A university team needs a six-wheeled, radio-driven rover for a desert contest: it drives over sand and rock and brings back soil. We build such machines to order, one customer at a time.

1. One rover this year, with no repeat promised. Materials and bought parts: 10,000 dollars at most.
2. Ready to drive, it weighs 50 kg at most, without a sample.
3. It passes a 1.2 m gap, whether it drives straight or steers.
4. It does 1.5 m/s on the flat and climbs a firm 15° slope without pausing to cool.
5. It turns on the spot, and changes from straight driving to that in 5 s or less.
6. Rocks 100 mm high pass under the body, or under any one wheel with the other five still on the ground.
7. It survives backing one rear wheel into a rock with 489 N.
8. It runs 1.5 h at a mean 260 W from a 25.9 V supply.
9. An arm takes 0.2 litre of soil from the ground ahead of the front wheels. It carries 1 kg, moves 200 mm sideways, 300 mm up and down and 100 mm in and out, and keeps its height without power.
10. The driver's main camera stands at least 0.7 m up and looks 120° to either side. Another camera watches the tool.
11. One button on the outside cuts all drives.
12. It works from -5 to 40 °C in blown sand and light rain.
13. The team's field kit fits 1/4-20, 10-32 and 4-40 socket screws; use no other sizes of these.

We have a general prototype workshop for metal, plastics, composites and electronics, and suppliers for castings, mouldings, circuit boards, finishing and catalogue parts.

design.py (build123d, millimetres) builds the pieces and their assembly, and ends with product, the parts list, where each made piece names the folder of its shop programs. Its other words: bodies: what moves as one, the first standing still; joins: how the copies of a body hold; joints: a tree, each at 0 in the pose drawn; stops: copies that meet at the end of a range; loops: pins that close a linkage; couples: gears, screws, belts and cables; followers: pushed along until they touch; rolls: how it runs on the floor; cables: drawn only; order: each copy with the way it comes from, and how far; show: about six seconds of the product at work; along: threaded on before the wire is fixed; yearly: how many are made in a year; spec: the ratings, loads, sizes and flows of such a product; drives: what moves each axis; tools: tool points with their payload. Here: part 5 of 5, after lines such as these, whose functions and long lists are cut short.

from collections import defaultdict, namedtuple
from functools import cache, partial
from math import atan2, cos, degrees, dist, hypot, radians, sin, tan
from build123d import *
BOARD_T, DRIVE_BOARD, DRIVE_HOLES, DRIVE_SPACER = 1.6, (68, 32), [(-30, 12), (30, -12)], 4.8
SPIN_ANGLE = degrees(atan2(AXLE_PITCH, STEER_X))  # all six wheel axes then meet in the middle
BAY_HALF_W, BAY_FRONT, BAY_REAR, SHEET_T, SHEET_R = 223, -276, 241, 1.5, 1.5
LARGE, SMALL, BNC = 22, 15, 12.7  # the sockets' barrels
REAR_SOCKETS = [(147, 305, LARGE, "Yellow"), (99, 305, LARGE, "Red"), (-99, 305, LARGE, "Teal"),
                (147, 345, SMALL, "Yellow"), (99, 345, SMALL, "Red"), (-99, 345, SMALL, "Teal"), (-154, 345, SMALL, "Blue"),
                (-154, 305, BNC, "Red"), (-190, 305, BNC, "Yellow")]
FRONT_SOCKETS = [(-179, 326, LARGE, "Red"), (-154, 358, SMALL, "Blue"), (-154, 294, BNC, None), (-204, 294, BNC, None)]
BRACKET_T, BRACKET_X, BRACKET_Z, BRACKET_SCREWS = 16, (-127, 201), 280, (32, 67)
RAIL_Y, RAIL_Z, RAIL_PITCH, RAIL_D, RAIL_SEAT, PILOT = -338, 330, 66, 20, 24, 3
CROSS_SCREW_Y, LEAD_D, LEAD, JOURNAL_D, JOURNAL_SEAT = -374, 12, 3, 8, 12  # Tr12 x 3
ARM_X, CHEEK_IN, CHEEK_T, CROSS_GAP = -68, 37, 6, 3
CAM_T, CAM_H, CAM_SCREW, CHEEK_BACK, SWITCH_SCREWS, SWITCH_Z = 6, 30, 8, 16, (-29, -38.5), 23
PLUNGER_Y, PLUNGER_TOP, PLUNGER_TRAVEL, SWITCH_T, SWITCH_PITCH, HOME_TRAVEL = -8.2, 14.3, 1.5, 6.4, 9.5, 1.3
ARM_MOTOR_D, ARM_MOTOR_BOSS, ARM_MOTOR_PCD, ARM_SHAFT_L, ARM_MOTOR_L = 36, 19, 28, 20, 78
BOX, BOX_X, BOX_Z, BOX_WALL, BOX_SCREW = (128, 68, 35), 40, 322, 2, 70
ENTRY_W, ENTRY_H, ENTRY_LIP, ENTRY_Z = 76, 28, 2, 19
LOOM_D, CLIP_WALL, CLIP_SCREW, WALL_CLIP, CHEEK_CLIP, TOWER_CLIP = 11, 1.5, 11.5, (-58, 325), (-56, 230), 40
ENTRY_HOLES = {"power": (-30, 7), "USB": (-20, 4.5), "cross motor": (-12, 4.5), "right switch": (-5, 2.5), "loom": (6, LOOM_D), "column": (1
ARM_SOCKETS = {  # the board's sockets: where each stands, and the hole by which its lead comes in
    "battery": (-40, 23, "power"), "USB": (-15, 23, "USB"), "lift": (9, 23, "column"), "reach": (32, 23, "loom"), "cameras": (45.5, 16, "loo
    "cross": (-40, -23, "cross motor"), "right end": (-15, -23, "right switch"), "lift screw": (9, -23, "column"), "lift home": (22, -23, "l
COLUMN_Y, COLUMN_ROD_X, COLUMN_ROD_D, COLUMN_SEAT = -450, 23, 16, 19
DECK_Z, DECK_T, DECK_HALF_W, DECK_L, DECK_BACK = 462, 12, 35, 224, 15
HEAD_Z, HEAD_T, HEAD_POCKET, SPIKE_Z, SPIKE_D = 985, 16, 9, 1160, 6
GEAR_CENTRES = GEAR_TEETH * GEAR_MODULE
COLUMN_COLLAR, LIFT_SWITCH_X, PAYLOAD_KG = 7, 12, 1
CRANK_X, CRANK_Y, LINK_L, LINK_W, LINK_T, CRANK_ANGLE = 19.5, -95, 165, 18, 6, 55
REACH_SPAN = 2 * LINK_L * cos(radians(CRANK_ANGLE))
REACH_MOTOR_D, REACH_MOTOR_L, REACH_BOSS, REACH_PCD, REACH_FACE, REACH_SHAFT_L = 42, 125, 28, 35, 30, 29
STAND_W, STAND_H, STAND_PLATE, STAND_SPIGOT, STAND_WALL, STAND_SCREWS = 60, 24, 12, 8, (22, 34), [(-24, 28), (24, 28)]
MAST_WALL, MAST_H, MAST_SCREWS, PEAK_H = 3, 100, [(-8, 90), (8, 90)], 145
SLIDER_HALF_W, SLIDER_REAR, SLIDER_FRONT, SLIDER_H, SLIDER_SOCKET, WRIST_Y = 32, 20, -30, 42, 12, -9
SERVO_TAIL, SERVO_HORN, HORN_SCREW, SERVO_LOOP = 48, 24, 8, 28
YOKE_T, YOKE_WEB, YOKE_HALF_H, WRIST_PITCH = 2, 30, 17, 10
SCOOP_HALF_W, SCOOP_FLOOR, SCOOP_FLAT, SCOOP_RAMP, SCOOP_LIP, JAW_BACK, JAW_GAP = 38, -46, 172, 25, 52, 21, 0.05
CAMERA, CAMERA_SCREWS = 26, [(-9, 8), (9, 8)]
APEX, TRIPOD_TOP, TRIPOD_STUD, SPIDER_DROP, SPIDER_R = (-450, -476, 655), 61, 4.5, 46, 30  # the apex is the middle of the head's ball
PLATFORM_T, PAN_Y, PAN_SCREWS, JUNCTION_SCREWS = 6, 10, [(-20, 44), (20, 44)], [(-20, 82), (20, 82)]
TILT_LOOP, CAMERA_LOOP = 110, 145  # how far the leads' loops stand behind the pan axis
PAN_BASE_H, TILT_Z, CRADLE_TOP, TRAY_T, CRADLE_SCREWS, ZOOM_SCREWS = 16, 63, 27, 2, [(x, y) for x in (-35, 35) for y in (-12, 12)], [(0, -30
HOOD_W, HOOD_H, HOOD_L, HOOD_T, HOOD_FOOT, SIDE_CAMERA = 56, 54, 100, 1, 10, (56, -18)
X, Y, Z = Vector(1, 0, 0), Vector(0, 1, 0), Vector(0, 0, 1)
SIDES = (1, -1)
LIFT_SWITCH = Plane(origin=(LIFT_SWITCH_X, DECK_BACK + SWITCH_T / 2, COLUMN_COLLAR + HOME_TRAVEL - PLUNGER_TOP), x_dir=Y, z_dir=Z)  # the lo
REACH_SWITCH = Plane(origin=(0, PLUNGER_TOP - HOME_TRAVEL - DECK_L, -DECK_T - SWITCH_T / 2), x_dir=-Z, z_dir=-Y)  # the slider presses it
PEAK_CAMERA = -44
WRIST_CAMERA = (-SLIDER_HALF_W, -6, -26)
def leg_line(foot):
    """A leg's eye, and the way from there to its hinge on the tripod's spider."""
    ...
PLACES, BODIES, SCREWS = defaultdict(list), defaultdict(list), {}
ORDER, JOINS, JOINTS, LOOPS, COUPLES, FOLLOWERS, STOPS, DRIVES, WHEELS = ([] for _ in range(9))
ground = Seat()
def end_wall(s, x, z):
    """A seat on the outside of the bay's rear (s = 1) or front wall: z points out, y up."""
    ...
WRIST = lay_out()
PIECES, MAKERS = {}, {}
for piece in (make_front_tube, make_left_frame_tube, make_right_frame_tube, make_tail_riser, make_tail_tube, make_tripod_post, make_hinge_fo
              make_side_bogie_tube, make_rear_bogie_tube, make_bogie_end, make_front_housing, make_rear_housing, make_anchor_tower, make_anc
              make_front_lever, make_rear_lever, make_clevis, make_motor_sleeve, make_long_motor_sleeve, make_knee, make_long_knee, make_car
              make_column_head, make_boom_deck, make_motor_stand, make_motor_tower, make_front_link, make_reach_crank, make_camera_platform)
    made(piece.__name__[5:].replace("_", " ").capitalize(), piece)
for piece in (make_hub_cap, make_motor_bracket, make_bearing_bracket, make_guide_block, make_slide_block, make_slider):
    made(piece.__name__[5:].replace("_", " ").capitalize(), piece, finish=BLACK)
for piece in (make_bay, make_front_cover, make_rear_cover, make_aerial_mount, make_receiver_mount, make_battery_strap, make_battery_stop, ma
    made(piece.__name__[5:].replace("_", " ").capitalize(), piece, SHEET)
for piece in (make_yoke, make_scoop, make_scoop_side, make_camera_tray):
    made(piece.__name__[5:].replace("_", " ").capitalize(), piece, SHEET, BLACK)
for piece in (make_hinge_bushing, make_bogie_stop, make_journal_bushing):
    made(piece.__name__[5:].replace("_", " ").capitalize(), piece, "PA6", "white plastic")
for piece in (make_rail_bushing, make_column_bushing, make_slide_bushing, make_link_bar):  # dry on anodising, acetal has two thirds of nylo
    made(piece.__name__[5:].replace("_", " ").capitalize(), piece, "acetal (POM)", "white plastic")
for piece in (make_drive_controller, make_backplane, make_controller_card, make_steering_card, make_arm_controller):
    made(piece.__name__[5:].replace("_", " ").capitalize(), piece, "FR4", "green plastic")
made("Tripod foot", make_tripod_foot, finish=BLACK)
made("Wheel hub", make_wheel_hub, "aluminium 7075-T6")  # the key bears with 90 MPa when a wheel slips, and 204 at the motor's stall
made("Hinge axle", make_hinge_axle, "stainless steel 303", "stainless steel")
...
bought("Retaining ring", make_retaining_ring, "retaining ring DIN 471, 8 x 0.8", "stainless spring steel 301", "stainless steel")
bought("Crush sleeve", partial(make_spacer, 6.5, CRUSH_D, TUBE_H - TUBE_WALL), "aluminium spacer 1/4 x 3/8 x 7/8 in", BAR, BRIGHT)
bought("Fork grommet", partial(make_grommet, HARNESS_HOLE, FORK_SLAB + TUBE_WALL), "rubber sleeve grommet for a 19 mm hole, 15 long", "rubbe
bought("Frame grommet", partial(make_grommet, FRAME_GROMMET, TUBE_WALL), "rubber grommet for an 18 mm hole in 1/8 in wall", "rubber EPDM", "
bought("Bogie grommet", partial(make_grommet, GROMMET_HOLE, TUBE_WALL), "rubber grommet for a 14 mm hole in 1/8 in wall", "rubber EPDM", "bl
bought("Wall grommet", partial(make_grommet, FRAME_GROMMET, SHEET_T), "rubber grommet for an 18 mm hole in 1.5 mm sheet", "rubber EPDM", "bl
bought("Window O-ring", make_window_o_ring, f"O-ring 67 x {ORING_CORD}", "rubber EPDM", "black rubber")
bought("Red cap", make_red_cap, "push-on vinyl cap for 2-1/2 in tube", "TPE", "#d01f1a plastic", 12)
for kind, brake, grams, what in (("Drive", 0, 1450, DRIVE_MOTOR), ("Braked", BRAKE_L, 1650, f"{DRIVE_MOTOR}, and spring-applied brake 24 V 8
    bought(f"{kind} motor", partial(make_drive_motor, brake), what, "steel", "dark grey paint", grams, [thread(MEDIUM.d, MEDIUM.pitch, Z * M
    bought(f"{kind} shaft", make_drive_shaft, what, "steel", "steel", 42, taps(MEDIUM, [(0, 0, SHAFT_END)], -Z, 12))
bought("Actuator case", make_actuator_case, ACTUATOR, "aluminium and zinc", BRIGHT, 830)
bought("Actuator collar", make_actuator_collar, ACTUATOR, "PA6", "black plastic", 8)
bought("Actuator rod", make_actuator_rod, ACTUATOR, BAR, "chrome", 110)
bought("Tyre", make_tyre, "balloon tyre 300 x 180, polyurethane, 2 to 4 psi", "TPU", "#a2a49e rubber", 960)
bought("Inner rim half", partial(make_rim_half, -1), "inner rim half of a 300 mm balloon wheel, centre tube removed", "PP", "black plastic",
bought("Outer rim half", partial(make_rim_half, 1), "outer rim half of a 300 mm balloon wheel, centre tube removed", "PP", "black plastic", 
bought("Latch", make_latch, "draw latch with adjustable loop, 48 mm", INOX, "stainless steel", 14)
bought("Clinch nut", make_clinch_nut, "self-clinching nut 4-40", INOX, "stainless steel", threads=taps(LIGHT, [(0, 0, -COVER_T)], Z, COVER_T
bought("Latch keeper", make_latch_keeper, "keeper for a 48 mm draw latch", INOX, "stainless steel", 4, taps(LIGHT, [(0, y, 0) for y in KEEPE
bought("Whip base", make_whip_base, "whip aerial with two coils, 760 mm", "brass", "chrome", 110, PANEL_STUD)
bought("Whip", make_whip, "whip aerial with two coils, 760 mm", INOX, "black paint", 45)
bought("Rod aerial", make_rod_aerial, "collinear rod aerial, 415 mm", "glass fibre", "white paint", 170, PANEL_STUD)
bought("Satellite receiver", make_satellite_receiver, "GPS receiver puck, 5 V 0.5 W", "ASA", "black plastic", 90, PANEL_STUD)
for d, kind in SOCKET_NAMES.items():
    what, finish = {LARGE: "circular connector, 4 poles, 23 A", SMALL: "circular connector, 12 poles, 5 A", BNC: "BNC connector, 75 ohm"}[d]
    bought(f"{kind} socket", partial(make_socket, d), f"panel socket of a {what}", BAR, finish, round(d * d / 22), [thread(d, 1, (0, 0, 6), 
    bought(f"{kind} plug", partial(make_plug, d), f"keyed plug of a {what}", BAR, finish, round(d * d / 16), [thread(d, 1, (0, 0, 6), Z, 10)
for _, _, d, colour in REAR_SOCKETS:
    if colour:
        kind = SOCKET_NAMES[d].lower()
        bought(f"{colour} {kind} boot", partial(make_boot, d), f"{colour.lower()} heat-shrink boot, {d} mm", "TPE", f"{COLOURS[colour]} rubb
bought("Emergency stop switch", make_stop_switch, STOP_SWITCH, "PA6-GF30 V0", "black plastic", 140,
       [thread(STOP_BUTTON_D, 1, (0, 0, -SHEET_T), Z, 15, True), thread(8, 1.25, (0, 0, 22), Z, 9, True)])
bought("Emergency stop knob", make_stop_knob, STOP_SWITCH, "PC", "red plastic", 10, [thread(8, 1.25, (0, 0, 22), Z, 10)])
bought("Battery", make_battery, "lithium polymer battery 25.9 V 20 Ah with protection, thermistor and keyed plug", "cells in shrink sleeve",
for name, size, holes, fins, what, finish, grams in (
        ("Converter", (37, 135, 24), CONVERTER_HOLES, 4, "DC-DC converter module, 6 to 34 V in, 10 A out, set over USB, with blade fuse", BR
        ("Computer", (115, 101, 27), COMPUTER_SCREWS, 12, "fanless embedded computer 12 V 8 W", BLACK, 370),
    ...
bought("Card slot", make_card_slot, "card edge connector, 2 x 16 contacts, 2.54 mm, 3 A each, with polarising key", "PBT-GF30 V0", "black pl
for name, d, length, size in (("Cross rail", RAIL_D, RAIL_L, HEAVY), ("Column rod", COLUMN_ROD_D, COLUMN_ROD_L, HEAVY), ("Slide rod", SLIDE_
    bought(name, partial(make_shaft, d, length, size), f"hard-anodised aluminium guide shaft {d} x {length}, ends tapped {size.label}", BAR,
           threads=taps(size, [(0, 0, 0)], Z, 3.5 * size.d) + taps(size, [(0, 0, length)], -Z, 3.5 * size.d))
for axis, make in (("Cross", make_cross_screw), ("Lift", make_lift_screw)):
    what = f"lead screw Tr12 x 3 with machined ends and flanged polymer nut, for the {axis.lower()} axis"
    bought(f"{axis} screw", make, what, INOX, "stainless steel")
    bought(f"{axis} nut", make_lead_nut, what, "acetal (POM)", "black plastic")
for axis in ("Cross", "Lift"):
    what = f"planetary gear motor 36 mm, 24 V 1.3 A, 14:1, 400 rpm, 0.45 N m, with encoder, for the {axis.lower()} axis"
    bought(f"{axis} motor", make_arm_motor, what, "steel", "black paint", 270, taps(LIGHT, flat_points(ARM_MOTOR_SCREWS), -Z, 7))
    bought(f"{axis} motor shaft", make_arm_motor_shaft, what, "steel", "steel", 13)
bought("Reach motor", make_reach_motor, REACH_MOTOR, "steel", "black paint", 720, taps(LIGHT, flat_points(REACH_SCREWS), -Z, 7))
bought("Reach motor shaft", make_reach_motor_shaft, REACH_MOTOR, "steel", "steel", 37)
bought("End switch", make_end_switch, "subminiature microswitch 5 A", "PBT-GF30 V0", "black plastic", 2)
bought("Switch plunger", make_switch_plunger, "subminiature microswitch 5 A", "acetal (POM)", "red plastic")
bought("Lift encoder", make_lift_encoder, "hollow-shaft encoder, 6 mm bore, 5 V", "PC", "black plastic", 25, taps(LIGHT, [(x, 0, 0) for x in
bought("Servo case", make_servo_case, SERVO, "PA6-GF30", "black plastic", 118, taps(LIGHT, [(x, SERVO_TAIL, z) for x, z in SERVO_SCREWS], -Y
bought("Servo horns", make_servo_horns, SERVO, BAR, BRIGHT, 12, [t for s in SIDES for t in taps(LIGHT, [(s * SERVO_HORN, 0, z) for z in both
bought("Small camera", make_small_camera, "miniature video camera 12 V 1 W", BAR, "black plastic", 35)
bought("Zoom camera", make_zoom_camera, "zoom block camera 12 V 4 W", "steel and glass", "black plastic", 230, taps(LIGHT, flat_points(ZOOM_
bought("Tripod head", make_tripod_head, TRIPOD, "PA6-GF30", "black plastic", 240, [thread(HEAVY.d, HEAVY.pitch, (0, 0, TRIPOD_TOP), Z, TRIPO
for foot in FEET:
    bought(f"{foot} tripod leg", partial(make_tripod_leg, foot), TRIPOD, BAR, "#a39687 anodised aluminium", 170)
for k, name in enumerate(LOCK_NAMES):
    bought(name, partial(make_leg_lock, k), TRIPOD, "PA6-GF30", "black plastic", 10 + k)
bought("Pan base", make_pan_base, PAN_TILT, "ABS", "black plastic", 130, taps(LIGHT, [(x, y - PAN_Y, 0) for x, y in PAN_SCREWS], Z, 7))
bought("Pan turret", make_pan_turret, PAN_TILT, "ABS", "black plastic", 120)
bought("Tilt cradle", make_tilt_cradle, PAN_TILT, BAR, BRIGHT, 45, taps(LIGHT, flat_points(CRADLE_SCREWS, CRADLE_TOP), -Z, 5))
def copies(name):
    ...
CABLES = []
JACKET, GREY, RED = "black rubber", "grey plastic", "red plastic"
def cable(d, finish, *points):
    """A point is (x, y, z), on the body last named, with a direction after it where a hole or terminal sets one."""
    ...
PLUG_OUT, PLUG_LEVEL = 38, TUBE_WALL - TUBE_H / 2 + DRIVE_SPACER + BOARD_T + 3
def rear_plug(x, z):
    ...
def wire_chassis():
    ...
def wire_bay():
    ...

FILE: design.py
def wire_arm():
    box = end_wall(-1, BOX_X, BOX_Z)

    def inside(name):
        """The way from a socket on the board up under the box's lid, and down to its hole."""
        x, y, lead = ARM_SOCKETS[name]
        u, foot = ENTRY_HOLES[lead][0], -BOX[1] / 2
        return [(*box.point((x, y, DRIVE_SPACER + BOARD_T + 6)), -Y), (*box.point(((3 * x + u) / 4, (3 * y + foot) / 4 + 4, BOX[2] - 9)),), (*box.point((u, foot + 6, ENTRY_Z)), -Z)]

    def entry(lead):
        """Inside the box a lead parts into the cores for its sockets."""
        sockets, (u, d) = [name for name, (*_, by) in ARM_SOCKETS.items() if by == lead], ENTRY_HOLES[lead]
        for name in sockets if len(sockets) > 1 else ():
            cable(3, JACKET, *inside(name))
        return d, JACKET, *inside(sockets[0])[-1 if len(sockets) > 1 else 0:], (*box.point((u, -BOX[1] / 2 - 4, ENTRY_Z)), -Z)

    def front_plug(k):
        x, z = FRONT_SOCKETS[k][:2]
        return x, BAY_FRONT - PLUG_OUT, z

    cable(*entry("power"), (-25, -300, 250), (-140, -325, 255), (-179, -345, 298), (*front_plug(0), Y))
    cable(*entry("USB"), (-15, -306, 256), (-125, -325, 262), (-146, -342, 320), (*front_plug(1), Y))
    cable(*entry("cross motor"), (-5, -312, 260), (-140, -345, 266), (-205, CROSS_SCREW_Y, 290), (-206, CROSS_SCREW_Y, RAIL_Z - 16, Z))
    for name, x, s in zip(("right switch", "left switch"), BRACKET_X, SIDES):
        end = x + s * (BRACKET_T + SWITCH_T) / 2
        cable(*entry(name), (BOX_X - s * 50, -302, 268), (end + s * 25, -308, 274), (end, -310, BRACKET_Z + SWITCH_Z - 3, Z))

    # The loop over the bay is 530 long and needs 365 at the end of the cross stroke; the one beside the column is 430 and needs 345 with the scoop on the ground
    x, stand_off = ARM_X, LOOM_D / 2 + CLIP_WALL
    pivot, half, tower = COLUMN_Y + CRANK_Y, LINK_L * sin(radians(CRANK_ANGLE)), x + CRANK_X
    wall = Vector(WALL_CLIP[0] + CLIP_SCREW, BAY_FRONT - stand_off, WALL_CLIP[1])
    cheek = Vector(x + CHEEK_IN + CHEEK_T + stand_off, RAIL_Y + CHEEK_CLIP[0], RAIL_Z + CHEEK_CLIP[1] + CLIP_SCREW)
    mast = Vector(tower + STAND_W / 2 - 10, pivot + STAND_W / 2 + stand_off, DECK_Z + STAND_H + STAND_PLATE + TOWER_CLIP + CLIP_SCREW)
    loop = [(0, -289, 240), (*(wall - Z * 40), Z), (*wall, Z), (wall.X, -289, 385), (-42, -255, 435), (-36, -190, 465), (-30, -168, 520), (-24, -210, 580)]
    parting = mast - X * 22
    cable(*entry("loom"), *loop, (-20, -295, 598), "cross slide", (*(cheek + Y * 12), -Y), (*(cheek - Y * 8), -Y), (cheek.X + 2, -440, 530), (cheek.X + 4, -442, 440),
          "lift", (x + 64, -480, 395), (x + 80, -516, 440), (x + 92, -512, 510), (*(mast + X * 14), -X), (*parting, -X))
    for k in (2, 3):
        cable(3.5, JACKET, (*front_plug(k), -Y), (front_plug(k)[0] + 6, -338, 276), (-125, -318, 252), (-65, -290, 256), (*(wall - Z * 40), Z))
    laced = [(p[0], p[1] - 11, *p[2:]) for p in loop[:4]] + [(p[0] - 9, *p[1:]) for p in loop[4:]]
    cable(*entry("column"), *laced, (x + 20, -270, 615), (x + 10, -335, 760), "lift", (x + 6, -378, 880), (x, COLUMN_Y + GEAR_CENTRES + 16, HEAD_Z + HEAD_POCKET - ARM_MOTOR_L + 6, -Y))
    cable(3, JACKET, "lift", (x + 6, -378, 880), (x + 4, -372, 940), (x + 4, -374, 1015), (x + 2, -405, 1052), (x, COLUMN_Y + 15, 1056, -Y))

    def branch(d, colour, *points):
        cable(d, colour, "lift", (*parting, -X), *points)

    front, camera = pivot - REACH_SPAN, (tower, pivot + PEAK_CAMERA + CAMERA / 2, DECK_Z + STAND_H + STAND_PLATE + PEAK_H - CAMERA / 2)
    branch(5, JACKET, (x - 16, -514, 568), (x - 24, -536, 600), (tower - REACH_MOTOR_D / 2 + 2, pivot, 611, X))
    branch(4.5, JACKET, (x - 12, -506, 572), (x - 16, -520, 618), (x - 2, -548, 630), (*camera, -Y))
    edge = x - CRANK_X
    diamond = [(x - 22, -502, 535), (edge - 44, -512, 502), "right crank", (edge - 0.5 * half, pivot - REACH_SPAN / 4, 488), (edge - half - 10, pivot - REACH_SPAN / 2, 495),
               "right front link", (edge - 0.45 * half, front + 0.225 * REACH_SPAN, 482), "reach"]
    branch(4.5, JACKET, *diamond, (x - 52, front + 56, 472), (x - 46, front + 38, 442), (x - 45, front + WRIST_CAMERA[1] + CAMERA / 2, DECK_Z + WRIST_CAMERA[2], -Y))
    branch(4.5, RED, *diamond, (x - 58, front + 54, 472), (x - 56, front + 32, 438), (x - 50, front + 8, 411), (x - 20.5, front + WRIST_Y, 405, X))
    # The lead from servo to servo stands out in a loop 150 long, which bends on 20 or more over the wrist's whole range
    upper, lower = Vector(x + 20.5, front + WRIST_Y - 8, 405), Vector(x + 20.5, front - 62, 366)
    bow = (upper + lower) / 2 + X * (SERVO_LOOP + (upper - lower).length / 2)
    cable(3, JACKET, "reach", (*upper, X), (*(upper + X * SERVO_LOOP), X), "wrist", (*bow,), (*(lower + X * SERVO_LOOP), -X), (*lower, -X))
    deck = Vector(x, COLUMN_Y, DECK_Z)
    branch(2.5, JACKET, (x, -498, 530), (x, -486, DECK_Z - 6, -Z), (x + 2, -466, 441), (x + 9, -440, 441), (*(deck + LIFT_SWITCH.origin - Z * 3), Z))
    branch(2.5, JACKET, (x - 16, -500, 525), (x - 39, -500, 480), (x - 38, -530, DECK_Z - 6, -Y), (x - 38, -645, DECK_Z - 8, -Y), (x - 30, -663, 447), (*(deck + REACH_SWITCH.from_local_coords((0, -10.5, 2))), X))


def wire_head():
    start, way = leg_line("Rear")
    head, box = Vector(APEX), Vector(APEX) + Vector(0, JUNCTION_SCREWS[0][1], TRIPOD_TOP - 11)
    for k, (x, z, d, _) in enumerate(REAR_SOCKETS[6:]):
        beside = [(*(start + way * share + Vector(-24 - 2 * k, 16, 5 * k - 10)),) for share in (0.14, 0.3, 0.6, 0.8)]
        cable(6 if d == SMALL else 3.5, JACKET, *rear_plug(x, z), (-110, 330, 385), *beside, (*(box + Vector(8 * k - 8, 50, -14)),), (*(box + Vector(8 * k - 8, 22, 0)), -Y))
    pan = head + Vector(0, PAN_Y, TRIPOD_TOP + PLATFORM_T)
    outlet = (*(box + X * 30), X)
    cable(3, JACKET, outlet, (*(box + Vector(50, -8, 14)),), (*(pan + Vector(42, 45, 12)),), (*(pan + Vector(28, 38, 8)), -X))
    # The leads of the tilt servo and the cameras stand out behind the head in loops, which wind round it at the ends of the pan's range
    lead = [outlet, (*(box + Vector(56, 22, 10)),)]
    cable(3, JACKET, *lead, (*(pan + Vector(48, TILT_LOOP, 30)),), "pan", (*(pan + Vector(36, 70, 46)),), (*(pan + Vector(34, 10, 36)), -Y))
    tray = pan + Z * (TILT_Z + CRADLE_TOP + TRAY_T)
    for x, y, z in ((0, 42, 20), *((s * SIDE_CAMERA[0], SIDE_CAMERA[1] + CAMERA / 2, 13) for s in SIDES)):
        cable(3, JACKET, *lead, (*(pan + Vector(35, CAMERA_LOOP, 45)),), "tilt", (*(tray + Vector(x, 110, 10)),), (*(tray + Vector(x, y, z)), -Y))


wire_chassis()
wire_bay()
wire_arm()
wire_head()

if __name__ == "__main__":
    assembly = Compound(children=[
        *copies("Front tube"),  # Front tube
        *copies("Left frame tube"),  # Left frame tube
        *copies("Right frame tube"),  # Right frame tube
        *copies("Tail riser"),  # Tail riser
        *copies("Tail tube"),  # Tail tube
        *copies("Frame grommet"),  # Frame grommet
        *copies("Hinge fork"),  # Hinge fork
        *copies("Hinge bushing"),  # Hinge bushing
        *copies("Crush sleeve"),  # Crush sleeve
        *copies("Heavy screw 38"),  # Heavy screw 38
        *copies("Tripod post"),  # Tripod post
        *copies("Heavy screw 44"),  # Heavy screw 44
        *copies("Fork grommet"),  # Fork grommet
        *copies("Side bogie tube"),  # Side bogie tube
        *copies("Front housing"),  # Front housing
        *copies("Bogie end"),  # Bogie end
        *copies("Anchor tower"),  # Anchor tower
        *copies("Bogie grommet"),  # Bogie grommet
        *copies("Bogie stop"),  # Bogie stop
        *copies("Light screw 13"),  # Light screw 13
        *copies("Board spacer"),  # Board spacer
        *copies("Drive controller"),  # Drive controller
        *copies("Light screw 10"),  # Light screw 10
        *copies("Window"),  # Window
        *copies("Window O-ring"),  # Window O-ring
        *copies("Front swivel"),  # Front swivel
        *copies("Front lever"),  # Front lever
        *copies("Lever dowel"),  # Lever dowel
        *copies("Motor sleeve"),  # Motor sleeve
        *copies("Medium screw 83"),  # Medium screw 83
        *copies("Drive motor"),  # Drive motor
        *copies("Drive shaft"),  # Drive shaft
        *copies("Medium screw 10"),  # Medium screw 10
        *copies("Red cap"),  # Red cap
        *copies("Long motor sleeve"),  # Long motor sleeve
        *copies("Medium screw 25"),  # Medium screw 25
        *copies("Braked motor"),  # Braked motor
        *copies("Braked shaft"),  # Braked shaft
        *copies("Hinge axle"),  # Hinge axle
        *copies("Ring terminal"),  # Ring terminal
        *copies("Light screw 6"),  # Light screw 6
        *copies("Quick-release pin"),  # Quick-release pin
        *copies("Clevis"),  # Clevis
        *copies("Shoulder screw 6"),  # Shoulder screw 6
        *copies("Actuator case"),  # Actuator case
        *copies("Actuator collar"),  # Actuator collar
        *copies("Actuator rod"),  # Actuator rod
        *copies("Shoulder screw 25"),  # Shoulder screw 25
        *copies("Rear bogie tube"),  # Rear bogie tube
        *copies("Rear housing"),  # Rear housing
        *copies("Anchor pad"),  # Anchor pad
        *copies("Rear swivel"),  # Rear swivel
        *copies("Rear lever"),  # Rear lever
        *copies("Medium screw 102"),  # Medium screw 102
        *copies("Bay"),  # Bay
        *copies("Long knee"),  # Long knee
        *copies("Knee"),  # Knee
        *copies("Heavy screw 25"),  # Heavy screw 25
        *copies("Wing nut"),  # Wing nut
        *copies("Heavy screw 13"),  # Heavy screw 13
        *copies("Power socket"),  # Power socket
        *copies("Light screw 8"),  # Light screw 8
        *copies("Light nut"),  # Light nut
        *copies("Power plug"),  # Power plug
        *copies("Yellow power boot"),  # Yellow power boot
        *copies("Red power boot"),  # Red power boot
        *copies("Teal power boot"),  # Teal power boot
        *copies("Signal socket"),  # Signal socket
        *copies("Signal socket nut"),  # Signal socket nut
        *copies("Signal plug"),  # Signal plug
        *copies("Yellow signal boot"),  # Yellow signal boot
        *copies("Red signal boot"),  # Red signal boot
        *copies("Teal signal boot"),  # Teal signal boot
        *copies("Blue signal boot"),  # Blue signal boot
        *copies("Video socket"),  # Video socket
        *copies("Video socket nut"),  # Video socket nut
        *copies("Video plug"),  # Video plug
        *copies("Red video boot"),  # Red video boot
        *copies("Yellow video boot"),  # Yellow video boot
        *copies("Medium nut"),  # Medium nut
        *copies("Wall grommet"),  # Wall grommet
        *copies("Emergency stop switch"),  # Emergency stop switch
        *copies("Stop switch nut"),  # Stop switch nut
        *copies("Emergency stop knob"),  # Emergency stop knob
        *copies("Mount spacer"),  # Mount spacer
        *copies("Aerial mount"),  # Aerial mount
        *copies("Medium screw 16"),  # Medium screw 16
        *copies("Whip base"),  # Whip base
        *copies("Whip"),  # Whip
        *copies("Aerial nut"),  # Aerial nut
        *copies("Rod aerial"),  # Rod aerial
        *copies("Receiver mount"),  # Receiver mount
        *copies("Satellite receiver"),  # Satellite receiver
        *copies("Arm controller"),  # Arm controller
        *copies("Controller box"),  # Controller box
        *copies("Cable entry"),  # Cable entry
        *copies("Cable clip"),  # Cable clip
        *copies("Guide block"),  # Guide block
        *copies("Column bushing"),  # Column bushing
        *copies("Lift screw"),  # Lift screw
        *copies("Lift nut"),  # Lift nut
        *copies("Column rod"),  # Column rod
        *copies("Thrust washer"),  # Thrust washer
        *copies("Steel washer"),  # Steel washer
        *copies("Column head"),  # Column head
        *copies("Journal bushing"),  # Journal bushing
        *copies("Lift motor"),  # Lift motor
        *copies("Lift motor shaft"),  # Lift motor shaft
        *copies("Heavy screw 19"),  # Heavy screw 19
        *copies("Lift gear"),  # Lift gear
        *copies("Set screw"),  # Set screw
        *copies("Gear guard"),  # Gear guard
        *copies("Lift encoder"),  # Lift encoder
        *copies("Carriage cheek"),  # Carriage cheek
        *copies("Rail bushing"),  # Rail bushing
        *copies("Cross screw"),  # Cross screw
        *copies("Cross nut"),  # Cross nut
        *copies("Medium screw 13"),  # Medium screw 13
        *copies("Coupling"),  # Coupling
        *copies("Cross cam"),  # Cross cam
        *copies("Cross rail"),  # Cross rail
        *copies("Motor bracket"),  # Motor bracket
        *copies("End switch"),  # End switch
        *copies("Switch plunger"),  # Switch plunger
        *copies("Cross motor"),  # Cross motor
        *copies("Cross motor shaft"),  # Cross motor shaft
        *copies("Bearing bracket"),  # Bearing bracket
        *copies("Retaining ring"),  # Retaining ring
        *copies("Boom deck"),  # Boom deck
        *copies("Slide block"),  # Slide block
        *copies("Slide bushing"),  # Slide bushing
        *copies("Gear washer"),  # Gear washer
        *copies("Slider"),  # Slider
        *copies("Slide rod"),  # Slide rod
        *copies("Small camera"),  # Small camera
        *copies("Light screw 32"),  # Light screw 32
        *copies("Servo case"),  # Servo case
        *copies("Servo horns"),  # Servo horns
        *copies("Light screw 25"),  # Light screw 25
        *copies("Scoop"),  # Scoop
        *copies("Scoop side"),  # Scoop side
        *copies("Yoke"),  # Yoke
        *copies("Scoop jaw"),  # Scoop jaw
        *copies("Jaw cheek"),  # Jaw cheek
        *copies("Light screw 5"),  # Light screw 5
        *copies("Link bar"),  # Link bar
        *copies("Shoulder screw 13"),  # Shoulder screw 13
        *copies("Motor stand"),  # Motor stand
        *copies("Reach motor"),  # Reach motor
        *copies("Reach motor shaft"),  # Reach motor shaft
        *copies("Key"),  # Key
        *copies("Reach crank"),  # Reach crank
        *copies("Reach gear"),  # Reach gear
        *copies("Idle shaft"),  # Idle shaft
        *copies("Motor tower"),  # Motor tower
        *copies("Camera peak"),  # Camera peak
        *copies("Link spacer"),  # Link spacer
        *copies("Front link"),  # Front link
        *copies("Shoulder screw 10"),  # Shoulder screw 10
        *copies("End washer"),  # End washer
        *copies("Heavy screw 51"),  # Heavy screw 51
        *copies("Converter"),  # Converter
        *copies("Computer"),  # Computer
        *copies("Distribution block"),  # Distribution block
        *copies("Data radio"),  # Data radio
        *copies("Fuse holder"),  # Fuse holder
        *copies("Video transmitter"),  # Video transmitter
        *copies("Video switch"),  # Video switch
        *copies("USB hub"),  # USB hub
        *copies("Standoff"),  # Standoff
        *copies("Backplane"),  # Backplane
        *copies("Card slot"),  # Card slot
        *copies("Card guide"),  # Card guide
        *copies("Controller card"),  # Controller card
        *copies("Steering card"),  # Steering card
        *copies("Battery stop"),  # Battery stop
        *copies("Edge pad"),  # Edge pad
        *copies("Battery mat"),  # Battery mat
        *copies("Battery"),  # Battery
        *copies("Battery strap"),  # Battery strap
        *copies("Strap pad"),  # Strap pad
        *copies("Rear cover"),  # Rear cover
        *copies("Latch keeper"),  # Latch keeper
        *copies("Seam seal"),  # Seam seal
        *copies("Front cover"),  # Front cover
        *copies("Clinch nut"),  # Clinch nut
        *copies("Latch"),  # Latch
        *copies("Wheel key"),  # Wheel key
        *copies("Wheel hub"),  # Wheel hub
        *copies("Drive pin"),  # Drive pin
        *copies("Inner rim half"),  # Inner rim half
        *copies("Tyre"),  # Tyre
        *copies("Outer rim half"),  # Outer rim half
        *copies("Hub cap"),  # Hub cap
        *copies("Medium screw 19"),  # Medium screw 19
        *copies("Tripod head"),  # Tripod head
        *copies("Tripod foot"),  # Tripod foot
        *copies("Left tripod leg"),  # Left tripod leg
        *copies("Lower leg lock"),  # Lower leg lock
        *copies("Middle leg lock"),  # Middle leg lock
        *copies("Upper leg lock"),  # Upper leg lock
        *copies("Right tripod leg"),  # Right tripod leg
        *copies("Rear tripod leg"),  # Rear tripod leg
        *copies("Camera platform"),  # Camera platform
        *copies("Head junction box"),  # Head junction box
        *copies("Light screw 11"),  # Light screw 11
        *copies("Pan base"),  # Pan base
        *copies("Pan turret"),  # Pan turret
        *copies("Tilt cradle"),  # Tilt cradle
        *copies("Camera tray"),  # Camera tray
        *copies("Zoom camera"),  # Zoom camera
        *copies("Camera hood"),  # Camera hood
    ])

product = {
    "name": "Six-wheeled student with Cartesian arm (outdoor mobile robot)",
    "yearly": 1,
    "pieces": PIECES,
    "bodies": dict(BODIES),
    "joins": JOINS,
    "joints": JOINTS,
    "stops": STOPS,
    "loops": LOOPS,
    "couples": COUPLES,
    "followers": FOLLOWERS,
    "drives": DRIVES,
    "rolls": {"along": [0, -1, 0], "wheels": WHEELS},
    "tools": [{"on": "Scoop-1", "at": WRIST.point((0, -SCOOP_FLAT + 30, SCOOP_FLOOR + YOKE_T)), "payload_kg": PAYLOAD_KG}],
    "cables": CABLES,
    "order": ORDER,
    "show": [
        {"move": {"roll": 400, "pan": 35, "tilt": 20}, "seconds": 1.2},
        {"move": {"cross slide": 110, "reach": 70, "jaw": 60, "wrist": 15}, "seconds": 1},
        {"move": {"lift": -245}, "seconds": 1.2},
        {"move": {"jaw": 0, "wrist": -10}, "seconds": 0.6},
        {"move": {"lift": 0, "reach": 0, "pan": -20, "tilt": 0}, "seconds": 1},
        {"move": {f"{side} {end} steering": round(SPIN_ANGLE) for side in ("left", "right") for end in ("front", "rear")}, "seconds": 1},
    ],
    "spec": {"grams": 50000, "volts": 25.9, "watts": 260, "run_hours": 1.5, "use": "outdoor", "loads": [{"on": WHEELS[-1][1], "newtons": 489, "way": [0, -1, 0]}]},
}
